**Kick-off: screw-fastening robot for rental**

A rental firm wants a bench robot that drives small screws in moulded housings. It lets machines to electronics assemblers for a few months at a time. Units are carted between sites, worked two shifts a day by people new to them, and overhauled on return. We plan 300 a year.

**Work**
- One operator loads one station while the machine works at the other.
- Each load is at least eight housings, 55.4 × 27.4 mm, with two M2 screws 40 mm apart. Screw heads are 4.0 mm.
- No more than 5 s a screw, placed within 0.25 mm.
- Torque 0.15 to 0.3 N m, with at least 20 N of push on the screw.
- Each station carries 6 kg. The head carries 1 kg besides its screwdriver.
- Misadjusted air must break nothing: allow 110 N along the bit, and 170 N down on a loaded station.

**Must fit**
- The firm's own M2 feeder, which presents one screw at a time. It is 125 wide, 180 deep and 157 high, weighs 3 kg, and its pick point is on the centre line, 20 mm behind the front.
- 230 V sockets, rated power 450 W. Shop air at 5 bar through 6 mm tube.
- A bench space 1,000 wide, 700 deep and 900 high. At most 70 kg.

**Safety and upkeep**
- Emergency stop to ISO 13850, electrics to IEC 60204-1.
- No opening over 12 mm to a moving drive.
- Dropped screws must not jam it.
- The electrics must come out without disturbing the axes.

**Cost**
€4,500 for parts and assembly, without the feeder.

We have the usual machine builder's shop: welding, turning, sheet metal, milling, painting, grinding and assembly. Outside suppliers offer castings, mouldings, extrusions, gears, springs, circuit boards, anodising and heat treatment.

# The design

## What the work asks

The feeder takes 125 mm in the middle, and a station goes on each side. With station centres 169 mm off the middle, 190 mm table plates start 74 mm from it, 11.5 mm beyond the feeder. Two columns of five housings give ten a load. The outermost screws then lie 169 + 42.5 + 20 = 231.5 mm from the middle, so the bit needs 463 mm across. I give it 504.

The load cases are:
- A loaded table: 2.3 + 6 = 8.3 kg. At 4 m/s² it needs 33 N, or about 45 N with an allowance for friction.
- The head across: about 8.2 kg with its extra 1 kg, also 33 N.
- The head upward: 4 kg × (9.81 + 4) = 55 N.
- The misuse thrust of 110 N, acting 160 mm ahead of the beam's web: 17.6 N m of twist.

The masses are estimates.

## Two tables under one fixed bridge

| Choice | Taken | Rejected, and why |
|---|---|---|
| Who moves | Two tables run front to back; the head runs across | One table carrying both fixtures: 524 mm wide plus 463 mm of travel sweeps 987 mm before any frame, and the operator would load a moving station |
| Bridge | Fixed | Moving over still stations: about 21 kg × 4 m/s² = 84 N, over one motor's 63 N |
| X and Y drive | Toothed belt, 60 mm a turn | Ball screw of 10 mm lead: 800 mm/s needs 4,800 rpm; the belt needs 800 |
| Motor | Open-loop stepper | Servo: finds lost steps, but four of them weigh on the €4,500 |

The feeder stands between the tables, with its pick point on the line that the bit sweeps. One X move therefore joins screw and hole.

## One belt axis, used four times

X, Z and both Y axes share motor size, pulleys, idler, clamp and 15 mm rails. This serves the cost aim and cuts the rental firm's stock of spares.

- **Force.** The motor gives 0.6 N m up to 800 rpm. On a pulley of 9.55 mm pitch radius that is 63 N, and 125 N at rest. With the same 12 N for friction as a table, Z keeps (63 − 12 − 39) / 4 = 3 m/s² at most for a full head.
- **Belt tension.** Each run is set to 35 N. At 63 N of pull the slack run keeps 35 − 31.5 = 3.5 N. Up to that pull the motor shaft carries 70 N of its permitted 75; a stall puts at least 125 N on it, so the pulley needs an outer bearing before release.
- **Steps.** 60 mm over 6,400 steps is 0.01 mm.
- **Rails.** All 170 N on a corner screw, 62.5 mm sideways and 80 mm lengthwise from the saddle's middle, put 170/4 + 170 × 62.5/110 + 170 × 80/116 = 256 N on the worst block. The blocks are rated at 4.61 kN.
- **Ends.** Polyurethane buffers must take a loaded table's ½ × 8.3 × 0.8² = 2.7 J, which their data sheet has still to confirm.
- **Brake.** Of these axes, only Z can fall. Its spring brake holds 1.5 N m / 9.55 mm = 157 N against 39 N of weight.

Each carriage reaches round a fixed cover, which shields the belt from dropped screws. Lips on bed or cover leave at most 11.6 mm.

## Picking and driving a 4 mm screw head

A suction nozzle takes the screw from the feeder. Its 4.2 mm socket centres the head, and a bronze bush centres the nozzle on the bit.

A bought electric screwdriver with a clutch, 0.1 to 1 N m, rides on its own short rail. A 16 mm air cylinder pushes it through 25 mm of stroke. Air gives a steady push while the screw sinks; pushing with Z would need a spring or a force sensor. At 1.5 bar the piston's 201 mm² gives 30 N. About 12 N of weight less 18 N for springs and seals leaves 24 N on the screw.

The nozzle hangs from the driver on a post with a 4 to 8 N spring. Two stop screws halt it, and the bit goes on through it. Two shock absorbers end the stroke, and two inductive sensors report "lifted" and "seated".

## A frame that can be carted about

The bridge is a 98 mm high beam between two 32 × 96 mm box columns, bolted and dowelled. In aluminium the two columns weigh 4 kg; in steel they would weigh nearly 12, which matters under a 70 kg limit. The beam's rear chamber holds the X motor and cables.

The supplies, drives, controller and interface board stand on one floor plate, fixed by six screws from below. It comes down between the feet while tables, decks and feeder stay put. The safety relay, on the front cross bar, can then be unscrewed through the opening.

## Shapes for 300 a year

Long pieces with a constant section are extruded, because rail ribs, ledges and lips then come free along the length. Eleven dies make fourteen pieces: the two columns share one, as do the X and Z carriages and the X and Z covers. Moulds would not pay at this number.

| Pieces | Material | Process and what it asks |
|---|---|---|
| Base profiles, edge bars, beds, beam, columns, carriages, covers | 6063-T6 | Extruded, sawn, drilled; rail and mounting faces milled |
| Head plates and brackets, idler blocks, belt clamps, end blocks | 6061-T6 | Milled from plate, mostly in two set-ups |
| Cross bars, feeder stops, tension posts | 6061-T6 | Sawn bar, drilled |
| Table plates, feeder tray | 6061-T6 | Laser-cut, holes finished by drilling |
| Side plates, end plates, caps, beam back, top plate, hood | 5052-H32 | Laser-cut; the hood is folded |
| Decks, belt jaws | Stainless 304 | Laser-cut |
| Floor plate | Galvanised DX51D | Laser-cut, clinched studs |
| Air box and lid | DC01 | Laser-cut, folded, powder coated |
| Fixtures | Phenolic laminate | Milled in one set-up |
| Idler pins | 42CrMo4 | Turned |
| Nozzle body and tip, spring post | Stainless 303 | Turned |
| Nozzle spring | Stainless 304 | Coiled |
| Interface board | FR4 | Etched, parts placed |

Bought: motors, drives, rails, belts, pulleys, screwdriver, air parts, sensors, switches, supplies, controller and safety relay.

## Stopping safely

Both contacts of the stop button go to a two-channel safety relay. At once the Z brake closes, the cylinder lifts, the driver stops, and the controller brakes the axes. After 0.3 s the relay cuts the motor supply, so the Z motor holds until its brake has closed.

## Cables and hoses to a moving head

Leads climb inside the left column, enter the beam's rear chamber and run through a drag chain on top of the beam. The air box hangs on the left column, so its three tubes join the chain directly. Brake, sensors and vacuum switch plug into a junction on the head and share one trunk. The screwdriver's cord unplugs at the driver.

## Building and overhauling

1. Base walls, floor plate with electrics, cross bars.
2. Left column, beam with its finished X drive, right column.
3. Y modules, built aside and set on dowels; decks.
4. Z module, drag chain, slides, screwdriver, nozzle.
5. Air box, Y covers, tables, fixtures, feeder.

The feeder's tray has 7 mm holes for M4 screws, so the pick point shifts 1.5 mm each way to meet the bit. Fixtures sit on two dowels and four screws, for a quick change between customers.

## Check against the brief

| Target | Verdict |
|---|---|
| Load one station, work at the other | Missed: each table has its own drive, but loading beside the running head is unsafe until the guard and the table's safe hold are in |
| Eight housings a load | Met: ten, every screw within reach |
| 5 s a screw | To be tested; moves and driving add up to about 3.5 s |
| 0.25 mm placing | To be tested, once the tolerances are added up; nest and nozzle socket take 0.1 mm a side each, which leaves 0.05 for axes, dowels and bit |
| 0.15 to 0.3 N m | Met: the driver gives 0.1 to 1 N m |
| 20 N push | To be tested; 24 N estimated |
| 6 kg a station, 1 kg on the head | Met by X and Y, with 45 N of 63; Z needs all 63 at 3 m/s², so it must be set slower once the head is weighed |
| 110 N and 170 N misuse | To be tested, with beam and head worked out first; the tables' rail blocks carry 256 N of 4.61 kN |
| Feeder | Fits, with 1 mm of play lengthwise |
| 230 V, 450 W | To be tested; the supplies' full outputs add up to 460 W before losses, so the drives' current must be capped to keep the plug under 450 |
| Air at 5 bar, 6 mm tube | Met: regulated to 3.5 bar, with a 6 mm inlet |
| 1,000 × 700 × 900 mm | To be checked with the guard; without it about 875 × 615 × 800, with drag chain, pendant plug and cable loop; 85 mm of depth is left for guard and mains plug |
| 70 kg | 63 kg estimated without the guard, 62.4 for the pieces and the rest for cables and tubes, which leaves 7 kg for it; to be weighed with it |
| ISO 13850, IEC 60204-1 | To be tested, after the stop circuit's performance level is worked out |
| 12 mm openings | Missed: 11.6 at most at the belts, but the screwdriver's air-driven slide is open. The operator's guard, named below, must close it off with no gap over 12 mm |
| Dropped screws | Missed: the saddles pass 4 mm above the decks, where a 4.0 mm head can wedge, so they need wipers or more height |
| Two shifts between overhauls | To be tested; belt, bearing and cable life aren't worked out yet |
| Carting, new users | Missed for carting: handles and transport locks are missing from the model and must be added; to be tested with new users |
| Electrics out without disturbing the axes | Met: the floor plate first, then the safety relay above it |
| €4,500 | Not costed, and must be before release; served by steppers, the shared axis and the absence of moulds |

Weak spots that I accept:
- The idlers' locking screws lie under the covers, so retensioning means opening them.
- The bit stops 19 mm short of the right fixture's outer edge.

Besides the changes named above, there are two I don't accept. A stalled stepper loses steps unnoticed until the next homing: the controller must check each axis at its home sensor every load. And nothing guards the operator's hands from the moving head and tables. Each site still needs its own assessment, but before release the machine itself must get an interlocked guard, within the bench space, the 70 kg and the €4,500, that also shuts the head off from the station being loaded, and a way to hold that station's table safely still while the rest runs, as the safety relay now cuts all four motors together. The model still lacks both the guard and this hold.

design.py (build123d, millimetres) builds the pieces and their assembly, and ends with product, the parts list, where each made piece names the folder of its shop programs. Its other words: bodies: what moves as one, the first standing still; joins: how the copies of a body hold; joints: a tree, each at 0 in the pose drawn; loops: pins that close a linkage; couples: gears, screws, belts and cables; followers: pushed along until they touch; springs: their two ends; cables: drawn only; order: each copy with the way it comes from, and how far; show: about six seconds of the product at work; yearly: how many are made in a year; spec: the ratings, loads, sizes and flows of such a product; drives: what moves each axis; tools: tool points with their payload. Part 1 of 5:

FILE: design.py
"""Bench screw-fastening robot: a bridge with X and Z, two Y tables, an air-fed electric driver with a suction nozzle, and a screw feeder."""

import math
from contextlib import contextmanager
from functools import cache
from types import SimpleNamespace

from build123d import *


# ---- Screws: pitch, clearance hole, head diameter and counterbore by thread size
PITCH = {3: 0.5, 4: 0.7, 5: 0.8, 6: 1.0, 8: 1.25}
CLEAR = {3: 3.4, 4: 4.5, 5: 5.5, 6: 6.6}
CAP_HEAD = {3: 5.5, 4: 7.0, 5: 8.5, 6: 10.0}
COUNTERBORE = {3: (6.5, 3.3), 4: (8.0, 4.4), 5: (10.0, 5.4)}  # diameter, depth
SUNK_HEAD = 2.24  # ISO 10642 head, in thread diameters
CLINCH = {3: (4.2, 6.3, 1.5), 4: (5.4, 7.9, 2)}  # self-clinching nuts: hole, body and height
GAP = 0.3  # seam between covers
DOWEL_SEAT, DOWEL_FIT, DOWEL_L = 5.98, 6.02, 16  # the reamers for a 6 mm dowel, where it is pressed and where it slips

# ---- Base: y = 0 is the lower front face
BASE_HALF, BASE_DEPTH, FOOT_H, DECK = 345, 560, 20, 133
SIDE_T, WALL, DECK_T, FLOOR_T = 5, 3, 2, 3
INNER = BASE_HALF - SIDE_T
NOSE_Y, NOSE_TOP, NOSE_LOW, UNDERCUT_Z, CREST_Y = -21, 93, 81, 57, 23
DECK_Y = (27, 545)
FLOOR_UNDER, PAD_Z, LEDGE_TOP, PORT_BOSS = 26, 27.5, 35, 5  # the pad lies under the power switch's receptacles
FLOOR_Y, FLOOR_Z = (71, 489), FLOOR_UNDER + FLOOR_T  # the floor plate hangs under two ledges, and comes out between the feet with all its electrics
FRONT_PORTS = [(-14, 86.5), (7, 58), (64, 27)]  # end screws of the front profile, y and z
REAR_PORTS = [(553, 126), (553, 27), (496, 27)]
FOOT_X, FOOT_Y, FOOT_STUD = 283, (49, 511), 10
FLOOR_SCREWS = [(x, y) for x in (-310, 0, 310) for y in (78, 482)]
CROSS_Y, CROSS_W, CROSS_Z, CROSS_SCREW_Z = (99, 390), 20, (78, 108), (85, 101)
EDGE_X, EDGE_Z, EDGE_SCREW_Z = 320, 121, 127
EDGE_SCREW_Y, DECK_SCREW_Y, DECK_SCREW_IN = (76, 216, 356, 496), (56, 286, 516), 5
SIDE_VENTS = [(170 + 14 * k, 78) for k in range(12)]

# ---- Control panel
SLOPE = math.atan2(DECK - NOSE_TOP, CREST_Y - NOSE_Y)
PANEL = Plane((0, (NOSE_Y + CREST_Y) / 2, (NOSE_TOP + DECK) / 2), (1, 0, 0), (0, -math.sin(SLOPE), math.cos(SLOPE)))
KEYPAD_X, KEYPAD, KEYPAD_SCREWS = -249, (112, 38), (126, 31)
BUTTON_X, BUTTON_HOLE, STOP_X, STOP_HOLE = (-108, 149, 195, 299), 19.2, 240, 16.2
BUTTON_TRAVEL, STOP_TRAVEL, ROCKER_TILT = 2.5, 4, 14
SOCKET_Z, ROCKER_X, ROCKER_CUT = 38, -272, (30.2, 22.2)
ROCKER_BACK, ROCKER_TABS, RECEPTACLE = 17, (10, 11), (4.5, 9, 22)  # 6.3 mm tabs and their insulated receptacles
USB_X, USB_CUT, USB_SCREWS = 198, (16, 9), 30
PENDANT_X, PENDANT_CUT, PENDANT_SCREWS = 266, (18.5, 10), 25  # D-sub 9
PENDANT_SHELL, JACK_POST_H, JACK_POST_THREAD, THUMB_THREAD = 6, 3.5, 3, 2.5  # short jack posts for the thick panel give the D-sub's 6.5 between flanges
INLET, INLET_CUT, INLET_SCREWS = (-285, 76), (27.5, 32), 40  # IEC C14
FAN, FAN_SIDE, FAN_SCREWS = (0, 76), 60, 50

MOTOR_SUPPLY = SimpleNamespace(at=(-205, 320), size=(215, 115, 30), screws=(150, 50), m=4)
LOGIC_SUPPLY = SimpleNamespace(at=(-262, 190), size=(99, 82, 30), screws=(74, 62), m=3)
DRIVER_PACK = SimpleNamespace(at=(-125, 180), size=(70, 110, 45), screws=(50, 90), m=3)
CONTROLLER = SimpleNamespace(at=(210, 180), size=(150, 90, 28), screws=(140, 70), m=3)
DRIVE_X, DRIVE_Y, DRIVE, DRIVE_SCREWS = (0, 90, 180, 270), 335, (76, 118, 34), (46, 110)
BOARD_AT, BOARD, BOARD_SCREWS, STANDOFF_H = (25, 165), (110, 60, 1.6), (100, 50), 7
BOARD_PLUGS = {"supply": (-47, 5), "outputs": [(x, -22) for x in (-28, -10, 8, 26)], "controller": (47, 7)}
RELAY_X, RELAY, RELAY_SCREWS, RELAY_LUG = -45, (76, 111, 45), 92, 3  # the safety relay, on the front cross bar
MAINS_X, CLIP_R, CLIP_T, CLIP_SCREW = -300, 4.2, 2.4, 10  # the mains cable hangs in a clip under each cross bar

# ---- Protective earth
EARTH_STUD, BOND_STUDS = (-200, 452), [(-250, 410), (105, 200)]  # the inlet's earth has a stud to itself
BOND_X, SIDE_EARTH, DECK_STUD_Y, MIDDLE_STUD_X = (60, -220), (360, 45), 300, 80  # on the two profiles, the side plates and the decks
EARTH_PAD, LOCK_T, WELD_STUD = 12, 0.5, (10, 0.8)  # the pad that is masked from anodising; a serrated washer; a stud's length and flange

# ---- The belt axis that X, Y and Z share: u along the travel from the idler, v across, w from the motor's flange
WEB, SEAT, RAIL_V, RAIL_W, RAIL_H, RAIL_PITCH = 8, 13, 27.5, 15, 10, 40  # miniature profile rail 15
BLOCK, BLOCK_SCREWS, BLOCK_U = (42.1, 32, 16), (20, 25), 29
CARRIAGE_W, CARRIAGE_T = SEAT + BLOCK[2], 8
MOTOR_SIDE, MOTOR_L, MOTOR_SCREWS, MOTOR_PILOT, SHAFT_D, SHAFT_L = 56.4, 56, 47.14, 38.1, 8, 21  # NEMA 23
TEETH, BELT_PITCH, BELT_WIDE, BELT_W = 20, 3, 15, 18  # HTD 3M
PITCH_R = TEETH * BELT_PITCH / (2 * math.pi)
BELT_LAND, BELT_BACK, PULLEY_W = PITCH_R - 0.38, PITCH_R + 0.82, (9, 27)
IDLER_U, IDLER_HALF, IDLER_T, IDLER_SCREW_V, TENSION = (-21, 12), 22, 8, 15.5, 6
JACK_V, JACK_W = 9, -IDLER_T / 2  # on X and Z a jack screw draws the idler block itself
TENSION_POST, TENSION_POST_U, Y_JACK_W = (8, 10, 38), -15.5, 33  # on Y it draws a post on the block, and is reached over the deck
PIN_SEAT, BEARING = 8, (5, 11, 5)  # 685
CLAMP_L, CLAMP_V, CLAMP_SCREW_V, VANE, VANE_RELIEF = 15, (-1, 19), (3, 16), 26, (4.5, 2.5)  # the relief passes over the sensor's screws
CLAMP_GROOVE, CLAMP_SLIT, JAW, JAW_SCREW_U = 1.7, 3.5, (15, 14.5, 2), 4.5  # the grooves have the HTD 3M tooth's own radius
SENSOR_LEAD, SENSOR_FORK, SENSOR_SCREWS = 17, 23, (30, 38)  # from the carriage's middle at home
RAIL_SEAT = (RAIL_V - RAIL_W / 2, RAIL_V + RAIL_W / 2 - 0.5)
RAIL_PIN, RAIL_PIN_SEAT = (3, 14), 2.98  # one rail of each pair is pushed against a row of these pins
BED_HALF, BED_WALL, BED_SCREW_V, BED_DOWEL_V = 52, 2.5, 40, 15
GUARD_V, GUARD_W = 44.5, CARRIAGE_W - 0.6  # lips that leave under 12 between bed and cover, to keep fingers from the belt
END_L, END_H, END_WALL, END_SCREW_W, COVER_SCREW_V = 20, 26, 4, 34, 18
Y_END_SCREW_V, Z_END_SCREW_V = 45, 40
COVER_W, COVER_HALF, COVER_T = SEAT + END_H, 40, 3
RIB_V, RIB_W, RIB_SCREW_V = (42, 55), 46, 49
BUFFER, BUFFER_V = (10, 10), 12
Y_AXIS = SimpleNamespace(span=429, bed=(-43, 469), rail=(-15, 445), at=87, home=57, toward=-1, range=(-30, 290), spacers=(18, 0))
X_AXIS = SimpleNamespace(span=630, bed=(-27, 663), rail=(-22, 658), at=63, home=57, toward=-1, range=(-6, 498), spacers=(20, 35))
Z_AXIS = SimpleNamespace(span=237, bed=(-33, 282), rail=(-11, 259), at=153, home=158, toward=1, range=(-100, 5), spacers=(0, 35))

# ---- Tables
TABLE_X, Y_IDLER = 169, 73
SADDLE_L, SADDLE_V, SADDLE_W, TABLE_SCREWS = 100, (63, 73), 62, (70, 136)
Y_COVER_HALF, Y_COVER_W, Y_COVER_PORT, END_PLATE_T = 61, (38, 58), (56.5, 52), 3
TABLE_Y, TABLE_Z, TABLE = 148, CROSS_Z[1] + SADDLE_W, (190, 188, 6)
FIXTURE, FIXTURE_SCREWS, DOWEL_Y = (186, 188, 25), (166, 150), 80
DOWEL_HOLE, DOWEL_SLOT = 6.05, 8  # one dowel stands in a slot, so that their distance may scatter
TABLE_EARTH = (-85, 60)
CHANNEL_X, CHANNEL, CHANNEL_BEVEL = 42.5, (26, 13), 4
WORK, NEST_PLAY, NEST_LEAD, NEST_LEAD_ANGLE = (55.4, 27.4), 0.1, 1.5, 30  # play a side, and the lead-in round each nest's rim
NEST, NEST_R, NEST_PITCH, NEST_ROWS = (WORK[0] + 2 * NEST_PLAY, WORK[1] + 2 * NEST_PLAY, 10), 8, 34, 5

# ---- Bridge
COLUMN_W, COLUMN_Y, COLUMN_TOP, COLUMN_WALLS, CAP_T = 32, (425, 521), 495, (9, 4.5, 7), 2  # inner, outer and end walls
COLUMN_BOLTS = [(y, z) for y in (441, 505) for z in (45, 108)]
COLUMN_DOWELS = [(473, z) for z in (45, 108)]
CABLE_PORT, CABLE_PORT_D, EARTH_PORT = (486, 76), 25, (502, 161)
CAP_SCREWS = [(4.5, 445), (27, 517.5)]  # from the column's inner face; the rear one stands where the drag chain has risen
BEAM_Z, BEAM_HALF, BEAM_LIP, BEAM_FLANGE, WEB_Y = 446, 49, 5, 18, 464
BEAM_BOLTS = [(y, BEAM_Z + s * 40) for y in (463, 505) for s in (-1, 1)]
BEAM_DOWELS = [(496, BEAM_Z + s * 40) for s in (-1, 1)]
X_JACK, KEY_HOLE = (WEB_Y - JACK_W, BEAM_Z + JACK_V), 9  # the X belt's jack screw is reached through the opened air box
BEAM_PORT, BEAM_SLOT = (486, BEAM_Z), ((-310, -266), (473, 497))  # ways for the head's cables
X_IDLER, X_COVER_SCREWS = -318, [(s * 369, BEAM_Z + dz) for s in (-1, 1) for dz in (-24, 24)]
X_CARRIAGE_L, Z_CARRIAGE_L = 100, 110

# ---- Drag chain
CHAIN_PITCH, CHAIN_H, CHAIN_HALF, CHAIN_Y, CHAIN_START = 21, 22, 25, 495, -230
CHAIN_LOWER, CHAIN_BEND, CHAIN_UPPER = 15, 10, 12  # links in each part of it
CHAIN_BED = COLUMN_TOP + CAP_T  # a raised track on the beam, level with the column caps
CHAIN_Z = CHAIN_BED + CHAIN_H / 2 + GAP
CHAIN_SCREWS = [(24, -17.5), (24, 17.5)]  # from an end pin

# ---- Head: x from the bit's axis, y and z as in the product
HEAD_X, BIT_Y, Z_IDLER = X_IDLER + X_AXIS.at, 304, 375
Z_BED_Y = WEB_Y - RIB_W
Z_ENDS = (Z_IDLER + Z_AXIS.bed[0], Z_IDLER + Z_AXIS.bed[1])
Z_HOLE_PITCH, Z_MIDDLE = 24, Z_IDLER + Z_AXIS.at
HOOD_T, HOOD_Y, HOOD_Z, HOOD_SCREW_Z = 1.5, (406, 522), 578, (590, 635)
WRAP_Y, WRAP_NOTCH = 487, (24, 12)  # the spiral wrap goes under the hood's right wall, through a notch
JUNCTION, JUNCTION_AT, JUNCTION_SCREWS, SOCKET_PITCH, PLUG_L = (64, 16, 28), (-18, 604), 54, 18, 20  # on the hood's back
TOP_T, TOP_WING = 3, (125, 425)
EJECTOR, EJECTOR_SCREWS = ((-32, 25), (385, 403), 22), [(-20, 394), (20, 394)]
Z_PLATE_HALF, Z_PLATE_Y, Z_PLATE_Z = 63, (364, 372), (460, 604)
SLIDE_HALF, SLIDE_Y, SLIDE_Z, SLIDE_SCREWS = 24, 354, (330, 565), [(s * 15, z) for s in (-1, 1) for z in (475, 550)]
FEED_RAIL, FEED_BLOCK_Z, NOZZLE_BLOCK_Z, FEED_RANGE = (332, 517), (420, 476), 360, (-15, 10)
FEED_SENSOR, FEED_SENSOR_X, FEED_SENSOR_Z, FEED_SENSOR_SCREWS = (7, 10, 24), -20.5, (408, 512), 9  # one sees the lower block with the screw seated, one the upper block with the driver lifted
FACE_Y = SLIDE_Y - BLOCK[2]
PLATE_HALF, PLATE_Y, PLATE_Z, ROW_X, ROW_Z, ROW_PITCH = 47.5, 328, (376, 502), 39, 381.5, 10.5
SHELF_T, SHELF_HALF, SHELF_FRONT, EAR_T = 11, 30, 284, 8
COLLAR_T, COLLAR_LUG, COLLAR_FRONT, COLLAR_SCREWS, NECK_D, SLIT = 10, 18, 280, [(-22, 319), (22, 319)], 28, 2
PINCH_Y = 285.5
TEE_HALF, TEE_Y, TEE_Z, STEM_HALF = 25, 330, (345, 375), 10
POST_Y, POST_D, POST_SEAT, BRIDGE_Z, WINDOW_TOP, NOZZLE_TRAVEL = 333.5, 4, (3, 8), (402, 410), 424, 8
HOLDER_HALF, HOLDER_FRONT, HOLDER_Z, HOLDER_SCREWS, SPIGOT = 9.5, 295, (298, 309), [(-5, 334), (5, 334)], (10, 8)
NOZZLE_D, NOZZLE_LOW, PORT_Z, PORT_FLAT, GASKET_T = 14, 279, 290.5, 5.5, 0.5  # the flat is 8.7 wide, for the 8 mm gasket of an M5 fitting
TIP_Z, POINT_Z = 261.5, 263  # the bit's point clears a screw in the feeder by 0.4, and stands 0.9 in its recess once it is sucked up
GUIDE_BUSH = (4.03, 7, 10, 2)  # the bit's bush in the holder: bore, outside, flange and its height
FORK_HALF, FORK_Y, FORK_Z, FORK_SCREW_X, ABSORBER_X = 42, (324, 372), (331, 342), 14, 36
NOZZLE_STOPS = [(-18, 332), (18, 332)]
ROD_X, ROD_Y, BRACKET_Z, BRACKET_X, BRACKET_SCREW_X = 40, 333, (569, 579), (16, 63), (21, 58)
CYLINDER_L, ROD_OUT, CYLINDER_PORTS = 142, 15, (6.5, 136)  # 16 bore, 80 stroke
FILTER, FILTER_Z, FILTER_SCREW = (69, 350), (449, 506), (56, 466)
DRIVER_ROWS = [(398, 16.5, 16.5), (414, 15.8, 16), (432, 15.8, 16), (450, 16, 16.2), (468, 16.5, 17), (486, 18, 18.5), (503, 21, 21), (520, 22, 21.5), (538, 20, 20.8), (556, 19, 20), (573, 17.5, 18.5)]  # z, half width, half depth
GUARD_PATH = [(-10, 573), (-10, 605), (-7, 640), (-1, 674)]
GRIP_GROOVES, GRIP_Z, CREASE_Z, HANGER_X = (-30, -10, 10, 30), (418, 464), 528, 7  # the grooves in degrees from the front and the back

# ---- Air box
BOX_X, BOX_Y, BOX_Z, BOX_T = (-461, -377), (425, 515), (289, 501), 2
DIAL_X, GAUGE_Z, PLUG_Z, REGULATOR_Z = -421, 448, 396, 345
UNIONS = [(-432, 460), (-401, 455), (-398, 480)]
BOX_SCREWS, BOX_PORT = [(443, 303), (443, 400), (500, 470)], (484, 425)
VALVE_SCREWS, VALVE_FOOT, LID_SCREW_X, LID_SCREW_Y, AIR_INLET = [(460, 320), (506, 320)], 5.5, -450, (447, 493), (-404, 502)  # the inlet is in the box's top, behind the outlets

# ---- Feeder and its tray
FEEDER_HALF, FEEDER_Y, FEEDER_STEP, FEEDER_Z = 62.5, (284, 464), 380, (152, 219, 291, 297)
TRAY_HALF, TRAY_Y, TRAY_T = 81, (271, 477), 10
END_STOP, END_STOP_SCREWS, SIDE_STOP, SIDE_STOP_SCREWS, SIDE_STOP_Y = (80, 11, 15), 52, (60, 12, 25), 40, 330
TRAY_SCREWS, TRAY_HOLE = [(-72, 286), (72, 286)], 7  # wide holes, to set the pick point on the line that the bit sweeps
STOP_BEVEL, SIDE_STOP_HOLE = 1.5, 4.8  # the left stop stays as the datum; the right one slides up to the feeder
FEEDER_PLAY, FEEDER_CLAMP_Z, FEEDER_PORT = 1, 160, (35, 505)  # a screw in the rear stop takes up the play

X, Y, Z = Vector(1, 0, 0), Vector(0, 1, 0), Vector(0, 0, 1)
ADD, CUT = Mode.ADD, Mode.SUBTRACT
UP = (Align.CENTER, Align.CENTER, Align.MIN)


# ================================================================ Features

def grid(dx, dy, x=0, y=0):
    """The four corners of a screw pattern."""
    return [(x + a * dx / 2, y + b * dy / 2) for a in (-1, 1) for b in (-1, 1)]


def level(points, z):
    return [(x, y, z) for x, y in points]


def facing(points, y):
    return [(x, y, z) for x, z in points]


def beside(points, x):
    return [(x, y, z) for y, z in points]


def both(half):
    return -half, half


def block(xs, ys, zs, mode=ADD):
    with Locations((sum(xs) / 2, sum(ys) / 2, sum(zs) / 2)):
        Box(abs(xs[1] - xs[0]), abs(ys[1] - ys[0]), abs(zs[1] - zs[0]), mode=mode)


def along(points, way):
    return Locations(*[Plane(p, z_dir=way).location for p in points])


def rod(points, way, d, length, mode=ADD):
    with along(points, way):
        Cylinder(d / 2, length, align=UP, mode=mode)


def hexagon(points, way, across, length, mode=ADD):
    for p in points:
        extrude(Plane(p, z_dir=way) * Face(Wire.make_polygon([Vector(across / math.sqrt(3), 0).rotate(Axis.Z, 60 * k) for k in range(6)])), amount=length, dir=way, mode=mode)


def drill(points, way, d, depth):
    rod(points, way, d, depth, CUT)


def tap(points, way, m, depth):
    """A blind thread, and the tap drill's hole three pitches deeper."""
    drill(points, way, m - PITCH[m], depth + 3 * PITCH[m])
    drill(points, way, m, depth)


def lead_in(points, way, d, size=0.5):
    with along(points, way):
        Cone(d / 2 + size, d / 2, size, align=UP, mode=CUT)


def countersink(points, way, m, depth):
    drill(points, way, CLEAR[m], depth)
    lead_in(points, way, CLEAR[m], (SUNK_HEAD * m + 0.1 - CLEAR[m]) / 2)


def counterbore(points, way, m, depth):
    drill(points, way, CLEAR[m], depth)
    drill(points, way, *COUNTERBORE[m])


def dowel_seats(points, way):
    """Blind holes that grip half a dowel, and end in the drill's point."""
    depth = DOWEL_L / 2 + 2
    drill(points, way, DOWEL_SEAT, depth)
    with along([Vector(p) + way * depth for p in points], way):
        Cone(DOWEL_SEAT / 2, 0.3, 1.4, align=UP, mode=CUT)
    lead_in(points, way, DOWEL_SEAT, 0.3)


def dowel_slot(y, z, depth):
    """An upright slot for the upper dowel of a pair, from x = 0."""
    with BuildSketch(Plane.YZ) as slot:
        with Locations((y, z)):
            SlotOverall(DOWEL_SLOT, DOWEL_HOLE, rotation=90)
    extrude(slot.sketch, amount=depth, mode=CUT)


def outline(corners, mode=ADD):
    """A polygon in the open sketch; a third number is that corner's radius."""
    with BuildSketch() as face:
        Polygon(*[c[:2] for c in corners], align=None)
        for c in corners:
            if len(c) > 2:
                fillet(face.vertices().sort_by_distance((c[0], c[1], 0))[0], c[2])
    add(face.sketch, mode=mode)


def mirrored(half):
    """A whole outline from its right half."""
    return half + [(-c[0], *c[1:]) for c in reversed(half)]


def strip(path, t):
    """Bent sheet, seen edge on: the path is its outer face and turns left by right angles; the inner radius is t."""
    runs = [(Vector(b) - Vector(a)).normalized() for a, b in zip(path, path[1:])]
    left = [Vector(-r.Y, r.X) * t for r in runs]
    inner = [Vector(p) + shift for p, shift in zip(path, [left[0], *(a + b for a, b in zip(left, left[1:])), left[-1]])]
    bend = lambda k, r: (r,) if 0 < k < len(path) - 1 else ()
    outline([(*p, *bend(k, 2 * t)) for k, p in enumerate(path)] + [(p.X, p.Y, *bend(k, t)) for k, p in enumerate(inner)][::-1])


def turned(profile):
    """A round piece about z, from its half section (radius, z)."""
    with BuildPart() as piece:
        with BuildSketch(Plane.XZ):
            outline(profile)
        revolve(axis=Axis.Z)
    return piece.part


def front_plane(y):
    """A sketch plane in x and z; an extrusion from it grows toward the viewer."""
    return Plane.XZ.offset(-y)


# ================================================================ Base

def base_outline():
    return [(CREST_Y, DECK, 3), (NOSE_Y, NOSE_TOP, 5), (NOSE_Y, NOSE_LOW, 4), (0, UNDERCUT_Z, 2), (0, FOOT_H, 1.5)]


def floor_ledge(edge, inward):
    """From a profile's underside, round the floor plate's edge, to the pad for its feet."""
    wall, tip, back = (edge + inward * y for y in (-1, 15, -13))
    return [(wall, FOOT_H, 1), (wall, FLOOR_Z), (tip, FLOOR_Z), (tip, LEDGE_TOP, 1), (back, LEDGE_TOP, 3), (back, PAD_Z, 1)]


def front_section():
    lip = DECK - 3.5
    under_slope = lambda z: CREST_Y - (DECK - z - WALL / math.cos(SLOPE)) / math.tan(SLOPE)
    with BuildSketch() as section:
        outline([(DECK_Y[0] - GAP, DECK), *base_outline(), *floor_ledge(FLOOR_Y[0], 1), (38, PAD_Z, 2), (32, FOOT_H + 4, 2),
                 (WALL, FOOT_H + 4, 1), (WALL, UNDERCUT_Z + 1), (NOSE_Y + WALL, NOSE_LOW + 1), (NOSE_Y + WALL, NOSE_TOP - 2), (under_slope(NOSE_TOP), NOSE_TOP), (under_slope(lip), lip), (DECK_Y[0] - GAP, lip)])
        with Locations(*FRONT_PORTS[:2]):
            Circle(PORT_BOSS + 0.5)
    return section.sketch


def on_panel(points):
    return [PANEL.from_local_coords(p) for p in points]


@cache
def make_front_profile():
    with BuildPart() as profile:
        extrude(Plane.YZ * front_section(), amount=INNER, both=True)
        with BuildSketch(PANEL):
            with Locations((KEYPAD_X, 0)):
                RectangleRounded(KEYPAD[0] + 0.6, KEYPAD[1] + 0.6, 3.3)
        extrude(amount=-WALL, mode=CUT)
        countersink(on_panel(grid(*KEYPAD_SCREWS, KEYPAD_X)), -PANEL.z_dir, 3, WALL)
        drill(on_panel([(x, 0) for x in BUTTON_X]), -PANEL.z_dir, BUTTON_HOLE, WALL)
        drill(on_panel([(STOP_X, 0)]), -PANEL.z_dir, STOP_HOLE, WALL)
        with BuildSketch(front_plane(0)):
            for x, cut in ((ROCKER_X, ROCKER_CUT), (USB_X, USB_CUT), (PENDANT_X, PENDANT_CUT)):
                with Locations((x, SOCKET_Z)):
                    RectangleRounded(*cut, 1.6)
        extrude(amount=-WALL, mode=CUT)
        drill([(x + s * pitch / 2, 0, SOCKET_Z) for x, pitch in ((USB_X, USB_SCREWS), (PENDANT_X, PENDANT_SCREWS)) for s in (-1, 1)], Y, CLEAR[3], WALL)
        frame_holes(FRONT_PORTS, FOOT_Y[0], FLOOR_SCREWS[0::2], BOND_X[0])
    return profile.part


def frame_holes(ports, foot_y, floor_screws, bond_x):
    for s in (-1, 1):
        tap(beside(ports, s * INNER), -s * X, 4, 13)
    drill([(x, foot_y, FOOT_H) for x in both(FOOT_X)], Z, 8, PAD_Z - FOOT_H)
    drill(level(floor_screws, FLOOR_Z), Z, 4, LEDGE_TOP - FLOOR_Z)
    drill([(bond_x, foot_y, FOOT_H)], Z, 4, PAD_Z - FOOT_H)  # for its earth lead


def rear_section():
    back = BASE_DEPTH
    with BuildSketch() as section:
        outline([(back, FOOT_H, 1.5), (back, DECK, 3), (DECK_Y[1] + GAP, DECK), (DECK_Y[1] + GAP, DECK - 3.5), (back - WALL, DECK - 3.5), (back - WALL, FOOT_H + 4), (back - 32, FOOT_H + 4, 2),
                 (back - 38, PAD_Z, 2), *floor_ledge(FLOOR_Y[1], -1)[::-1]])
        with Locations(*REAR_PORTS[:2]):
            Circle(PORT_BOSS + 0.5)
    return section.sketch


@cache
def make_rear_profile():
    with BuildPart() as profile:
        extrude(Plane.YZ * rear_section(), amount=INNER, both=True)
        with BuildSketch(front_plane(BASE_DEPTH)):
            with Locations(INLET):
                RectangleRounded(*INLET_CUT, 1.8)
            for row, length in ((-18, 36), (-9, 50), (0, 54), (9, 50), (18, 36)):  # the fan's grille
                with Locations((FAN[0], FAN[1] + row)):
                    SlotOverall(length, 6)
        extrude(amount=WALL, mode=CUT)
        drill([(INLET[0] + x, BASE_DEPTH, INLET[1]) for x in both(INLET_SCREWS / 2)], -Y, 3, WALL)
        drill(facing(grid(FAN_SCREWS, FAN_SCREWS, *FAN), BASE_DEPTH), -Y, CLEAR[4], WALL)
        frame_holes(REAR_PORTS, FOOT_Y[1], FLOOR_SCREWS[1::2], BOND_X[1])
    return profile.part


SIDE_SCREWS = FRONT_PORTS + REAR_PORTS + [(y, EDGE_SCREW_Z) for y in EDGE_SCREW_Y]
CROSS_SCREWS = [(y, z) for y in CROSS_Y for z in CROSS_SCREW_Z]


def side_plate_blank(side):
    """The side plate without its dowel slot."""
    with BuildPart() as plate:
        with BuildSketch(Plane.YZ):
            outline([*base_outline(), (BASE_DEPTH, FOOT_H, 1.5), (BASE_DEPTH, DECK, 3)])
            with Locations(*SIDE_VENTS):
                SlotOverall(56, 6, rotation=90, mode=CUT)
        extrude(amount=side * SIDE_T)
        drill(beside(COLUMN_BOLTS, 0), side * X, CLEAR[6], SIDE_T)
        drill(beside(COLUMN_DOWELS[:1], 0), side * X, DOWEL_FIT, SIDE_T)
        drill(beside([SIDE_EARTH], 0), side * X, 4, SIDE_T)
        if side < 0:
            drill(beside([CABLE_PORT], 0), -X, CABLE_PORT_D, SIDE_T)
        countersink(beside(SIDE_SCREWS, side * SIDE_T), -side * X, 4, SIDE_T)
        countersink(beside(CROSS_SCREWS, side * SIDE_T), -side * X, 5, SIDE_T)
    return plate.part


def side_plate(side):
    with BuildPart() as plate:
        add(side_plate_blank(side))
        dowel_slot(*COLUMN_DOWELS[1], side * SIDE_T)
    return plate.part


@cache
def make_left_side_plate():
    return side_plate(-1)


@cache
def make_right_side_plate():
    return side_plate(1)


CROSS_DOWELS = [(x - BED_DOWEL_V, 0) for x in both(TABLE_X)]
RELAY_Z = sum(CROSS_Z) / 2
RELAY_POINTS = [(RELAY_X + x, RELAY_Z) for x in both(RELAY_SCREWS / 2)]


@cache
def make_cross_bar():
    with BuildPart() as bar:
        block(both(INNER), both(CROSS_W / 2), CROSS_Z)
        for s in (-1, 1):
            tap([(s * INNER, 0, z) for z in CROSS_SCREW_Z], -s * X, 5, 13)
        tap([(x + v, 0, CROSS_Z[1]) for x in both(TABLE_X) for v in both(BED_SCREW_V)], -Z, 5, 10)
        dowel_seats(level(CROSS_DOWELS, CROSS_Z[1]), -Z)
        tap(facing(RELAY_POINTS, CROSS_W / 2), -Y, 4, 9)
        tap([(MAINS_X + CLIP_SCREW, 0, CROSS_Z[0])], Z, 4, 10)
    return bar.part


DECK_MIDDLE, DECK_L = sum(DECK_Y) / 2, DECK_Y[1] - DECK_Y[0]


def edge_section():
    """In x and z, from the side plate's inner face."""
    wide, seat = INNER - EDGE_X, DECK - DECK_T
    with BuildSketch() as section:
        outline([(0, EDGE_Z), (0, DECK), (-wide, DECK), (-wide, seat), (-wide - 10, seat), (-wide - 10, seat - 5), (-wide + 4, seat - 5, 1), (-wide + 4, EDGE_Z, 1)])
    return section.sketch


@cache
def make_edge_bar():
    with BuildPart() as bar:
        extrude(Plane.XZ * edge_section(), amount=DECK_L / 2, both=True)
        tap([(0, y - DECK_MIDDLE, EDGE_SCREW_Z) for y in EDGE_SCREW_Y], -X, 4, 9)
        drill([(EDGE_X - DECK_SCREW_IN - INNER, y - DECK_MIDDLE, DECK - DECK_T) for y in DECK_SCREW_Y], -Z, 3, 5)
    return bar.part


DRIVE_POINTS = [p for x in DRIVE_X for p in grid(*DRIVE_SCREWS, x, DRIVE_Y)]


@cache
def make_floor_plate():
    with BuildPart() as plate:
        with BuildSketch():
            outline(mirrored([(INNER - 1, FLOOR_Y[0], 2), (INNER - 1, FLOOR_Y[1], 2)]))
        extrude(amount=FLOOR_T)
        drill(level(FLOOR_SCREWS, 0), Z, CLEAR[4], FLOOR_T)
        for unit in (MOTOR_SUPPLY, LOGIC_SUPPLY, DRIVER_PACK):
            drill(level(grid(*unit.screws, *unit.at), 0), Z, CLEAR[unit.m], FLOOR_T)
        drill(level(DRIVE_POINTS + grid(*CONTROLLER.screws, *CONTROLLER.at), 0), Z, 3, FLOOR_T)
        drill(level(grid(*BOARD_SCREWS, *BOARD_AT), 0), Z, CLINCH[3][0], FLOOR_T)
        drill(level([EARTH_STUD, *BOND_STUDS], 0), Z, 4, FLOOR_T)  # plain, for clinch studs
    return plate.part


@cache
def make_interface_board():
    with BuildPart() as board:
        with BuildSketch():
            Rectangle(*BOARD[:2])
            with GridLocations(*BOARD_SCREWS, 2, 2):
                Circle(1.6, mode=CUT)
        extrude(amount=BOARD[2])
    return board.part


OUTER_DECK_HALF = (EDGE_X - TABLE_X - BED_HALF) / 2
MIDDLE_DECK_HALF = TABLE_X - BED_HALF
END_STOP_Y, REAR_STOP_Y = FEEDER_Y[0] - END_STOP[1] / 2, FEEDER_Y[1] + FEEDER_PLAY + SIDE_STOP[1] / 2
SIDE_STOP_X = FEEDER_HALF + SIDE_STOP[1] / 2
END_STOP_POINTS = [(x, END_STOP_Y) for x in both(END_STOP_SCREWS / 2)]
REAR_STOP_POINTS = [(x, REAR_STOP_Y) for x in both(SIDE_STOP_SCREWS / 2)]
SIDE_STOP_POINTS = grid(2 * SIDE_STOP_X, SIDE_STOP_SCREWS, 0, SIDE_STOP_Y)


def deck_screws(half, x=0):
    return [(x + s * (half - DECK_SCREW_IN), y) for s in (-1, 1) for y in DECK_SCREW_Y]


@cache
def make_outer_deck():
    with BuildPart() as deck:
        block(both(OUTER_DECK_HALF - GAP), DECK_Y, (0, DECK_T))
        drill(level(deck_screws(OUTER_DECK_HALF), 0), Z, CLEAR[3], DECK_T)
    return deck.part


@cache
def make_middle_deck():
    with BuildPart() as deck:
        block(both(MIDDLE_DECK_HALF - GAP), DECK_Y, (0, DECK_T))
        drill(level(deck_screws(MIDDLE_DECK_HALF), 0), Z, CLEAR[3], DECK_T)
        drill(level(TRAY_SCREWS, 0), Z, CLINCH[4][0], DECK_T)
        drill(level([FEEDER_PORT], 0), Z, 12, DECK_T)
    return deck.part


@cache
def make_feeder_tray():
    with BuildPart() as tray:
        with BuildSketch():
            outline(mirrored([(TRAY_HALF, TRAY_Y[0], 3), (TRAY_HALF, TRAY_Y[1], 3)]))
        extrude(amount=TRAY_T)
        drill(level(END_STOP_POINTS + REAR_STOP_POINTS + SIDE_STOP_POINTS, 0), Z, 4, TRAY_T)
        drill(level(TRAY_SCREWS, 0), Z, TRAY_HOLE, TRAY_T)
    return tray.part


def stop_section(size):
    """Its bevels lead the feeder in."""
    half, high = size[1] / 2, size[2]
    with BuildSketch() as section:
        outline(mirrored([(half, 0), (half, high - STOP_BEVEL), (half - STOP_BEVEL, high)]))
    return section.sketch


def stop_bar(size, screws, hole=CLEAR[4]):
    with BuildPart() as bar:
        extrude(Plane.YZ * stop_section(size), amount=size[0] / 2, both=True)
        drill([(x, 0, 0) for x in both(screws / 2)], Z, hole, size[2])
    return bar.part


@cache
def make_end_stop():
    return stop_bar(END_STOP, END_STOP_SCREWS)


@cache
def make_side_stop():
    return stop_bar(SIDE_STOP, SIDE_STOP_SCREWS, SIDE_STOP_HOLE)


@cache
def make_rear_stop():
    with BuildPart() as stop:
        add(stop_bar(SIDE_STOP, SIDE_STOP_SCREWS))
        drill([(0, -SIDE_STOP[1] / 2, FEEDER_CLAMP_Z - DECK - TRAY_T)], Y, 5, SIDE_STOP[1])
    return stop.part


# ================================================================ The belt axes, in u, v, w

def rail_holes(ends):
    count = int((ends[1] - ends[0] - 12) // RAIL_PITCH) + 1
    return [sum(ends) / 2 + RAIL_PITCH * (k - (count - 1) / 2) for k in range(count)]


def from_home(axis, distance):
    return axis.home + axis.toward * distance


def end_block_u(axis):
    return axis.bed[0] + END_L / 2, axis.bed[1] - END_L / 2


def rail_pins(axis):
    holes = rail_holes(axis.rail)
    return [(holes[k], RAIL_V + (RAIL_W + RAIL_PIN[0]) / 2) for k in (0, len(holes) // 2 + 1, -1)]


def axis_features(axis, post_room=0):
    """What every bed has: the motor's seat, the idler's slots, and the holes for rails and home sensor."""
    drill([(axis.span, 0, 0)], Z, MOTOR_PILOT + 0.1, WEB)
    drill(level(grid(MOTOR_SCREWS, MOTOR_SCREWS, axis.span), 0), Z, 5, SEAT)
    with BuildSketch() as slots:
        with Locations((-post_room / 2, 0)):
            SlotCenterToCenter(TENSION + post_room, 11)
        with GridLocations(0, 2 * IDLER_SCREW_V, 1, 2):
            SlotCenterToCenter(TENSION, CLEAR[4])
    extrude(slots.sketch, amount=WEB, mode=CUT)
    drill(level(rail_pins(axis), WEB), -Z, RAIL_PIN_SEAT, WEB)
    tap([(u, v, SEAT) for u in rail_holes(axis.rail) for v in both(RAIL_V)], -Z, 3, 8)
    drill([(from_home(axis, u), 0, 0) for u in SENSOR_SCREWS], Z, 3, WEB)
    drill([(from_home(axis, SENSOR_LEAD), 0, 0)], Z, 5.5, WEB)


def rib():
    """A rail's seat, from outside inward."""
    inner, outer = RAIL_SEAT
    return [(outer, WEB), (outer, SEAT), (inner, SEAT), (inner, WEB)]


def bed_section(rim):
    with BuildSketch() as section:
        outline(mirrored([(BED_HALF, 0, 1), *rim, (BED_HALF - BED_WALL, WEB, 1), *rib()]))
    return section.sketch


def y_bed_section():
    """Its walls have ledges for the deck."""
    seat = DECK - DECK_T - CROSS_Z[1]
    return bed_section([(BED_HALF, seat - 4), (BED_HALF + 10, seat - 4), (BED_HALF + 10, seat), (BED_HALF, seat), (BED_HALF, GUARD_W, 1), (BED_HALF - BED_WALL, GUARD_W)])


def z_bed_section():
    """Its walls end in guard lips."""
    return bed_section([(BED_HALF, GUARD_W, 1), (GUARD_V, GUARD_W), (GUARD_V, GUARD_W - BED_WALL), (BED_HALF - BED_WALL, GUARD_W - BED_WALL, 1)])


Y_BED_SCREWS = [(y - Y_IDLER, v) for y in CROSS_Y for v in both(BED_SCREW_V)]
Z_BED_SCREWS = [(BEAM_Z + dz - Z_IDLER, v) for dz in both(RIB_SCREW_V) for v in both(BED_SCREW_V)]


@cache
def make_y_bed():
    with BuildPart() as bed:
        extrude(Plane.YZ.offset(Y_AXIS.bed[0]) * y_bed_section(), amount=Y_AXIS.bed[1] - Y_AXIS.bed[0])
        axis_features(Y_AXIS, post_room=18)
        drill([(CROSS_Y[0] - Y_IDLER, BED_DOWEL_V, 0)], Z, DOWEL_FIT, WEB)
        with BuildSketch():
            with Locations((CROSS_Y[1] - Y_IDLER, BED_DOWEL_V)):
                SlotOverall(DOWEL_SLOT, DOWEL_HOLE)
        extrude(amount=WEB, mode=CUT)
        drill(level(Y_BED_SCREWS, 0), Z, CLEAR[5], WEB)
        drill([(u, v, 0) for u in end_block_u(Y_AXIS) for v in both(RAIL_V)], Z, 4, SEAT)
        drill([(y - Y_IDLER, v, GUARD_W) for y in DECK_SCREW_Y for v in both(BED_HALF + DECK_SCREW_IN)], -Z, 3, GUARD_W)
    return bed.part


@cache
def make_z_bed():
    with BuildPart() as bed:
        extrude(Plane.YZ.offset(Z_AXIS.bed[0]) * z_bed_section(), amount=Z_AXIS.bed[1] - Z_AXIS.bed[0])
        axis_features(Z_AXIS)
        drill(level(Z_BED_SCREWS, 0), Z, CLEAR[5], WEB)
        drill([(u, v, 0) for u in end_block_u(Z_AXIS) for v in both(RAIL_V)], Z, 4, SEAT)
        tap([(Z_AXIS.bed[1], v, WEB / 2) for v in both(BED_SCREW_V)], -X, 4, 8)
        for s in (-1, 1):
            tap([(z - Z_IDLER, s * BED_HALF, WEB / 2) for z in HOOD_SCREW_Z], -s * Y, 4, 8)
    return bed.part


def beam_section():
    """Two lips in front of the web, two hollow flanges behind it."""
    back, lip, inner = WEB_Y - COLUMN_Y[1], GUARD_W, BEAM_HALF - BEAM_FLANGE
    with BuildSketch() as section:
        outline(mirrored([(inner, 0, 1), (inner, back, 1), (BEAM_HALF, back, 1), (BEAM_HALF, lip, 2), (BEAM_HALF - BEAM_LIP, lip, 1), (BEAM_HALF - BEAM_LIP, WEB), *rib()]))
        track, front = CHAIN_BED - BEAM_Z, WEB_Y - CHAIN_Y + CHAIN_HALF + 1
        outline([(BEAM_HALF - 2, back), (track, back, 1), (track, front, 1), (BEAM_HALF - 2, front)])
        for w, length in ((-15.5, 21), (-50, 6)):
            with Locations(*[(v, w) for v in both(inner + BEAM_FLANGE / 2)]):
                RectangleRounded(BEAM_FLANGE - 8, length, 2, mode=CUT)
    return section.sketch


@cache
def make_beam():
    with BuildPart() as beam:
        extrude(Plane.YZ.offset(X_AXIS.bed[0]) * beam_section(), amount=X_AXIS.bed[1] - X_AXIS.bed[0])
        axis_features(X_AXIS)
        for u, way in zip(X_AXIS.bed, (X, -X)):
            tap([(u, z - BEAM_Z, WEB_Y - y) for y, z in BEAM_BOLTS], way, 6, 13)
            dowel_seats([(u, z - BEAM_Z, WEB_Y - y) for y, z in BEAM_DOWELS], way)
        (x0, x1), (y0, y1) = BEAM_SLOT
        with BuildSketch(front_plane(CHAIN_BED - BEAM_Z)):
            with Locations(((x0 + x1) / 2 - X_IDLER, WEB_Y - (y0 + y1) / 2)):
                RectangleRounded(x1 - x0, y1 - y0, 6)
        extrude(amount=BEAM_FLANGE + CAP_T, mode=CUT)
        drill([(CHAIN_START - u - X_IDLER, CHAIN_BED - BEAM_Z, WEB_Y - CHAIN_Y - y) for u, y in CHAIN_SCREWS], -Y, 4, 8)
    return beam.part


BLOCK_POINTS = [p for u, v in grid(2 * BLOCK_U, 2 * RAIL_V) for p in grid(*BLOCK_SCREWS, u, v)]


def carriage_section(legs, top):
    face = CARRIAGE_W + CARRIAGE_T
    with BuildSketch() as section:
        outline(mirrored([(legs[1], CARRIAGE_W, 0.5), (legs[1], top, 0.5), (legs[0], top, 0.5), (legs[0], face, 0.5)]))
    return section.sketch


def carriage(section, length, axis, top, taps):
    """A channel that reaches round its axis's cover."""
    with BuildPart() as channel:
        extrude(Plane.YZ * section, amount=length / 2, both=True)
        face = CARRIAGE_W + CARRIAGE_T
        points = level(BLOCK_POINTS + [(0, -axis.toward * v) for v in CLAMP_SCREW_V], face)
        counterbore(points, -Z, 3, CARRIAGE_T)
        drill(points, Z, COUNTERBORE[3][0], top - face)
        tap(level(taps, top), -Z, 5, 11)
    return channel.part


@cache
def make_saddle():
    return carriage(carriage_section(SADDLE_V, SADDLE_W), SADDLE_L, Y_AXIS, SADDLE_W, grid(*TABLE_SCREWS))


@cache
def make_x_carriage():
    return carriage(carriage_section(RIB_V, RIB_W), X_CARRIAGE_L, X_AXIS, RIB_W, grid(2 * BED_SCREW_V, 2 * RIB_SCREW_V))


@cache
def make_z_carriage():
    return carriage(carriage_section(RIB_V, RIB_W), Z_CARRIAGE_L, Z_AXIS, RIB_W, [(k * Z_HOLE_PITCH, v) for k in range(-2, 3) for v in both(RIB_SCREW_V)])


@cache
def make_idler_block():
    with BuildPart() as plate:
        with BuildSketch():
            with Locations((sum(IDLER_U) / 2, 0)):
                RectangleRounded(IDLER_U[1] - IDLER_U[0], 2 * IDLER_HALF, 2)
        extrude(amount=-IDLER_T)
        drill([(0, v, 0) for v in both(IDLER_SCREW_V)], -Z, 4, IDLER_T)
        drill([(TENSION_POST_U, 0, 0)], -Z, CLEAR[4], IDLER_T)
        tap([(IDLER_U[0], JACK_V, JACK_W)], X, 4, 14.5)
        drill([(0, 0, 0)], -Z, PIN_SEAT, IDLER_T)
        lead_in([(0, 0, 0)], -Z, PIN_SEAT)
    return plate.part


@cache
def make_tension_post():
    with BuildPart() as post:
        Box(*TENSION_POST, align=UP)
        tap([(0, 0, 0)], Z, 4, 10)
        drill([(-TENSION_POST[0] / 2, 0, Y_JACK_W)], X, 4, TENSION_POST[0])
    return post.part


def idler_pin_profile():
    """Pressed into its block; the bearings' inner rings stand still, and slip on."""
    press, seat, low, top = PIN_SEAT / 2 + 0.015, BEARING[0] / 2 - 0.005, -IDLER_T, PULLEY_W[1]
    return [(0, low), (press - 0.5, low), (press, low + 0.5), (press, 0), (5, 0), (5, WEB), (3.25, WEB), (3.25, PULLEY_W[0]), (seat, PULLEY_W[0]),
            (seat, top + 0.05), (2, top + 0.05), (2, top + 0.8), (seat, top + 0.8), (seat, top + 1.3), (seat - 0.3, top + 1.6), (0, top + 1.6)]


@cache
def make_idler_pin():
    return turned(idler_pin_profile())


CLAMP_LOW = BELT_W - BELT_WIDE / 2
CLAMP_TEETH = [(BELT_PITCH * k, BELT_LAND - 0.3) for k in range(-2, 3)]


def clamp_blank():
    """The clamp with its vane for the home sensor and its slit for belt and jaw, without the teeth."""
    half, (v0, v1) = CLAMP_L / 2, CLAMP_V
    with BuildPart() as clamp:
        with BuildSketch(Plane.XY.offset(CLAMP_LOW)):
            outline([(half, v0), (half, v1), (-half, v1), (-half, v0 + 2, 3.2), (-VANE, v0 + 2), (-VANE, v0)])
        extrude(amount=CARRIAGE_W - CLAMP_LOW)
        tap([(0, v, CARRIAGE_W) for v in CLAMP_SCREW_V], -Z, 3, 7)
        block(both(VANE), (v0, VANE_RELIEF[0]), (CLAMP_LOW, CLAMP_LOW + VANE_RELIEF[1]), CUT)
        block(both(CLAMP_L), (BELT_LAND, BELT_LAND + CLAMP_SLIT), (CLAMP_LOW, CLAMP_LOW + BELT_WIDE), CUT)
        drill([(u, v1, BELT_W) for u in both(JAW_SCREW_U)], -Y, 3, v1 - BELT_BACK)
    return clamp.part


@cache
def make_belt_clamp():
    with BuildPart() as clamp:
        add(clamp_blank())
        drill(level(CLAMP_TEETH, CLAMP_LOW), Z, CLAMP_GROOVE, BELT_WIDE)
    return clamp.part


@cache
def make_belt_jaw():
    """Two set screws press it on the belt's back, and the belt's teeth to the bottom of the clamp's grooves."""
    with BuildPart() as jaw:
        with BuildSketch():
            RectangleRounded(*JAW[:2], 1)
        extrude(amount=JAW[2])
    return jaw.part


def end_block(screw_v):
    """It carries an axis's buffers and its end plate."""
    with BuildPart() as end:
        block(both(END_L / 2), both(screw_v + END_WALL), (SEAT, COVER_W))
        counterbore([(0, v, COVER_W) for v in both(RAIL_V)], -Z, 4, END_H)
        tap([(-END_L / 2, v, END_SCREW_W) for v in both(screw_v)], X, 4, 9)
        tap([(END_L / 2, v, END_SCREW_W) for v in both(BUFFER_V)], -X, 4, 11)
    return end.part


@cache
def make_y_end_block():
    with BuildPart() as end:
        add(end_block(Y_END_SCREW_V))
        countersink([(-END_L / 2, 0, Y_JACK_W)], X, 4, END_L)
    return end.part


@cache
def make_z_end_block():
    with BuildPart() as end:
        add(end_block(Z_END_SCREW_V))
        tap([(0, v, COVER_W) for v in both(COVER_SCREW_V)], -Z, 3, 7)
        tap([(-END_L / 2, x, Z_BED_Y - y) for x, y in EJECTOR_SCREWS], X, 3, 7)
    return end.part


def cover_section():
    with BuildSketch() as section:
        outline(mirrored([(COVER_HALF, 0), (COVER_HALF, COVER_T, 2.5)]))
    return section.sketch


@cache
def make_x_cover():
    with BuildPart() as cover:
        extrude(Plane.YZ * cover_section(), amount=BASE_HALF + COLUMN_W - 1, both=True)
        drill([(x, z - BEAM_Z, 0) for x, z in X_COVER_SCREWS], Z, CLEAR[3], COVER_T)
    return cover.part


@cache
def make_z_cover():
    with BuildPart() as cover:
        extrude(Plane.YZ.offset(Z_AXIS.bed[0]) * cover_section(), amount=Z_AXIS.bed[1] - Z_AXIS.bed[0])
        drill([(u, v, 0) for u in end_block_u(Z_AXIS) for v in both(COVER_SCREW_V)], Z, CLEAR[3], COVER_T)
    return cover.part


def y_cover_section():
    """Its skirts turn in as guard lips, 9.6 over the bed's walls."""
    (low, top), half, t = Y_COVER_W, Y_COVER_HALF, BED_WALL
    with BuildSketch() as section:
        outline(mirrored([(half, top, 3), (half, low, 1), (BED_HALF - 1, low), (BED_HALF - 1, low + t), (half - t, low + t, 1), (half - t, Y_COVER_PORT[1] - 4, 1), (half - 9, Y_COVER_PORT[1] - 4, 2), (half - 9, top - t, 1)]))
    return section.sketch


@cache
def make_y_cover():
    with BuildPart() as cover:
        extrude(Plane.YZ.offset(Y_AXIS.bed[0]) * y_cover_section(), amount=Y_AXIS.bed[1] - Y_AXIS.bed[0])
        for u, way in zip(Y_AXIS.bed, (X, -X)):
            tap([(u, v, Y_COVER_PORT[1]) for v in both(Y_COVER_PORT[0])], way, 3, 8)
    return cover.part

@cache
def make_end_plate():
    low, shoulder = DECK - DECK_T - CROSS_Z[1], Y_COVER_W[0]
    with BuildPart() as plate:
        with BuildSketch(Plane.YZ):
            outline(mirrored([(BED_HALF, low), (BED_HALF, shoulder, 3), (Y_COVER_HALF + 1, shoulder, 4), (Y_COVER_HALF + 1, Y_COVER_W[1], 3)]))
        extrude(amount=-END_PLATE_T)
        drill([(0, v, END_SCREW_W) for v in both(Y_END_SCREW_V)], -X, CLEAR[4], END_PLATE_T)
        drill([(0, v, Y_COVER_PORT[1]) for v in both(Y_COVER_PORT[0])], -X, CLEAR[3], END_PLATE_T)
    return plate.part


# ================================================================ Tables

SADDLE_POINTS = grid(TABLE_SCREWS[1], TABLE_SCREWS[0], 0, Y_IDLER + Y_AXIS.at - TABLE_Y)
NEST_POINTS = [(x, NEST_PITCH * (k - (NEST_ROWS - 1) / 2)) for x in both(CHANNEL_X) for k in range(NEST_ROWS)]


@cache
def make_table_plate():
    with BuildPart() as plate:
        with BuildSketch():
            RectangleRounded(*TABLE[:2], 2)
        extrude(amount=TABLE[2])
        countersink(level(SADDLE_POINTS, TABLE[2]), -Z, 5, TABLE[2])
        drill(level(grid(*FIXTURE_SCREWS), 0), Z, 5, TABLE[2])
        drill(level([TABLE_EARTH], 0), Z, 4, TABLE[2])
        drill([(0, y, 0) for y in both(DOWEL_Y)], Z, DOWEL_SEAT, TABLE[2])
        lead_in([(0, y, TABLE[2]) for y in both(DOWEL_Y)], -Z, DOWEL_SEAT, 0.3)
    return plate.part


def fixture_blank():
    """The fixture before its channels and nests are bevelled."""
    width, length, high = FIXTURE
    with BuildPart() as fixture:
        with BuildSketch():
            RectangleRounded(width, length, 5)
        extrude(amount=high)
        for x in both(CHANNEL_X):  # finger channels
            block((x - CHANNEL[0] / 2, x + CHANNEL[0] / 2), both(length), (high - CHANNEL[1], high), CUT)
        with BuildSketch(Plane.XY.offset(high)):
            with Locations(*NEST_POINTS):
                RectangleRounded(*NEST[:2], NEST_R)
        extrude(amount=-NEST[2], mode=CUT)
        counterbore(level(grid(*FIXTURE_SCREWS), high), -Z, 5, high)
        drill([(0, -DOWEL_Y, 0)], Z, DOWEL_HOLE, high)
        with BuildSketch():
            with Locations((0, DOWEL_Y)):
                SlotOverall(DOWEL_SLOT, DOWEL_HOLE, rotation=90)
        extrude(amount=high, mode=CUT)
    return fixture.part


@cache
def make_fixture():
    top, reach = FIXTURE[2], CHANNEL[0] / 2
    with BuildPart() as fixture:
        add(fixture_blank())
        with BuildSketch(Plane.XY.offset(top)):
            with Locations(*NEST_POINTS):
                RectangleRounded(NEST[0] + 2 * NEST_LEAD, NEST[1] + 2 * NEST_LEAD, NEST_R + NEST_LEAD)
        extrude(amount=-2 * NEST_LEAD, taper=NEST_LEAD_ANGLE, mode=CUT)
        with BuildSketch(Plane.XZ):
            with Locations(*[(x, top) for x in both(CHANNEL_X)]):
                outline(mirrored([(reach, -CHANNEL_BEVEL), (reach + CHANNEL_BEVEL, 0)]))
        extrude(amount=FIXTURE[1], both=True, mode=CUT)
    return fixture.part


# ================================================================ Bridge

def column_section(side):
    """In x and y, from the column's inner face."""
    inner, outer, ends = COLUMN_WALLS
    with BuildSketch() as section:
        outline([(x * side, y, 1) for x, y in ((0, COLUMN_Y[0]), (COLUMN_W, COLUMN_Y[0]), (COLUMN_W, COLUMN_Y[1]), (0, COLUMN_Y[1]))])
        with Locations((side * (inner + COLUMN_W - outer) / 2, sum(COLUMN_Y) / 2)):
            RectangleRounded(COLUMN_W - inner - outer, COLUMN_Y[1] - COLUMN_Y[0] - 2 * ends, 2, mode=CUT)
    return section.sketch


X_BUFFERS = [(WEB_Y - END_SCREW_W, BEAM_Z + v) for v in both(BUFFER_V)]


def column(side):
    inner, outer, ends = COLUMN_WALLS
    out = side * X
    with BuildPart() as post:
        extrude(Plane.XY.offset(FOOT_H) * column_section(side), amount=COLUMN_TOP - FOOT_H)
        drill(beside(COLUMN_BOLTS, 0), out, 6, inner)
        drill(beside(BEAM_BOLTS, 0), out, CLEAR[6], inner)
        drill(beside(BEAM_BOLTS, side * COLUMN_W), -out, 11, outer)  # the way in for the beam's bolts
        drill(beside(COLUMN_DOWELS, 0), out, DOWEL_SEAT, inner)
        drill(beside(BEAM_DOWELS[:1], 0), out, DOWEL_FIT, inner)
        dowel_slot(*BEAM_DOWELS[1], side * inner)
        tap(beside(X_BUFFERS, 0), out, 4, 9.5)
        tap([(side * x, y, COLUMN_TOP) for x, y in CAP_SCREWS], -Z, 3, 8)
        for y, way in zip(COLUMN_Y, (Y, -Y)):
            drill([(x - side * BASE_HALF, y, z) for x, z in X_COVER_SCREWS if x * side > 0], way, 3, ends)
        if side < 0:  # for the cables, the air box and the jack screw
            drill(beside([CABLE_PORT, BEAM_PORT], 0), out, CABLE_PORT_D, inner)
            drill(beside(BOX_SCREWS, -COLUMN_W), X, 4, outer)
            drill(beside(VALVE_SCREWS, -COLUMN_W), X, 3, outer)
            drill(beside([BOX_PORT], -COLUMN_W), X, 10, outer)
            drill(beside([EARTH_PORT], 0), out, 10, inner)
            drill(beside([X_JACK], 0), out, CLEAR[4], inner)
            drill(beside([X_JACK], -COLUMN_W), X, KEY_HOLE, outer)
    return post.part


@cache
def make_left_column():
    return column(-1)


@cache
def make_right_column():
    return column(1)


@cache
def make_column_cap():
    with BuildPart() as cap:
        with BuildSketch():
            outline([(x, y, 1) for x, y in ((0, COLUMN_Y[0]), (COLUMN_W, COLUMN_Y[0]), (COLUMN_W, COLUMN_Y[1]), (0, COLUMN_Y[1]))])
        extrude(amount=CAP_T / 2, both=True)
        drill(level(CAP_SCREWS, -CAP_T), Z, CLEAR[3], 2 * CAP_T)
    return cap.part


@cache
def make_beam_back():
    with BuildPart() as cover:
        with BuildSketch():
            with Locations((0, BEAM_Z)):
                RectangleRounded(2 * (BASE_HALF + COLUMN_W), 2 * BEAM_HALF, 2)
        extrude(amount=-CAP_T)
        drill(level(X_COVER_SCREWS, 0), -Z, CLEAR[3], CAP_T)
    return cover.part


# ================================================================ Air box

@cache
def make_air_box():
    (left, right), (front, back), (low, top), t = BOX_X, BOX_Y, BOX_Z, BOX_T
    with BuildPart() as box:
        with BuildSketch(Plane.YZ.offset(left)):
            strip([(back, top), (front, top), (front, low), (back, low)], t)
        extrude(amount=right - left - 3 * t)
        with BuildSketch(Plane.XY.offset(low + 3 * t)):
            strip([(right - 4 * t, front), (right, front), (right, back)], t)
        extrude(amount=top - low - 6 * t)
        for z, d in ((GAUGE_Z, 40.5), (PLUG_Z, 10), (REGULATOR_Z, 30.5)):
            drill([(DIAL_X, front, z)], Y, d, t)
        drill(level([*UNIONS, AIR_INLET], top), -Z, 12.3, t)
        drill(beside([X_JACK], right), -X, KEY_HOLE, t)
        drill(beside(BOX_SCREWS, right), -X, CLEAR[4], t)
        drill(beside([BOX_PORT], right), -X, 10, t)
        drill(beside(VALVE_SCREWS, right), -X, CLEAR[3], t)
        drill([(LID_SCREW_X, y, low) for y in LID_SCREW_Y], Z, CLEAR[3], top - low)
    return box.part


@cache
def make_air_box_lid():
    (left, right), (front, back), t = BOX_X, BOX_Y, BOX_T
    low, top, lip = BOX_Z[0] + t, BOX_Z[1] - t, LID_SCREW_X + 6
    with BuildPart() as lid:
        with BuildSketch(front_plane(back - 3 * t)):
            strip([(lip, top), (left, top), (left, low), (lip, low)], t)
        extrude(amount=back - front - 5 * t)
        with BuildSketch(Plane.XY.offset(low + 3 * t)):
            strip([(right - t - GAP, back), (left, back), (left, back - 4 * t)], t)
        extrude(amount=top - low - 6 * t)
        drill([(LID_SCREW_X, y, low) for y in LID_SCREW_Y], Z, CLINCH[3][0], top - low)
    return lid.part


# ================================================================ Head

Z_END_SCREWS = [(x, Z_BED_Y - END_SCREW_W) for x in both(Z_END_SCREW_V)]
TOP_SCREWS = Z_END_SCREWS + [(x, Z_BED_Y - WEB / 2) for x in both(BED_SCREW_V)]
Z_FRONT = Z_BED_Y - COVER_W - COVER_T
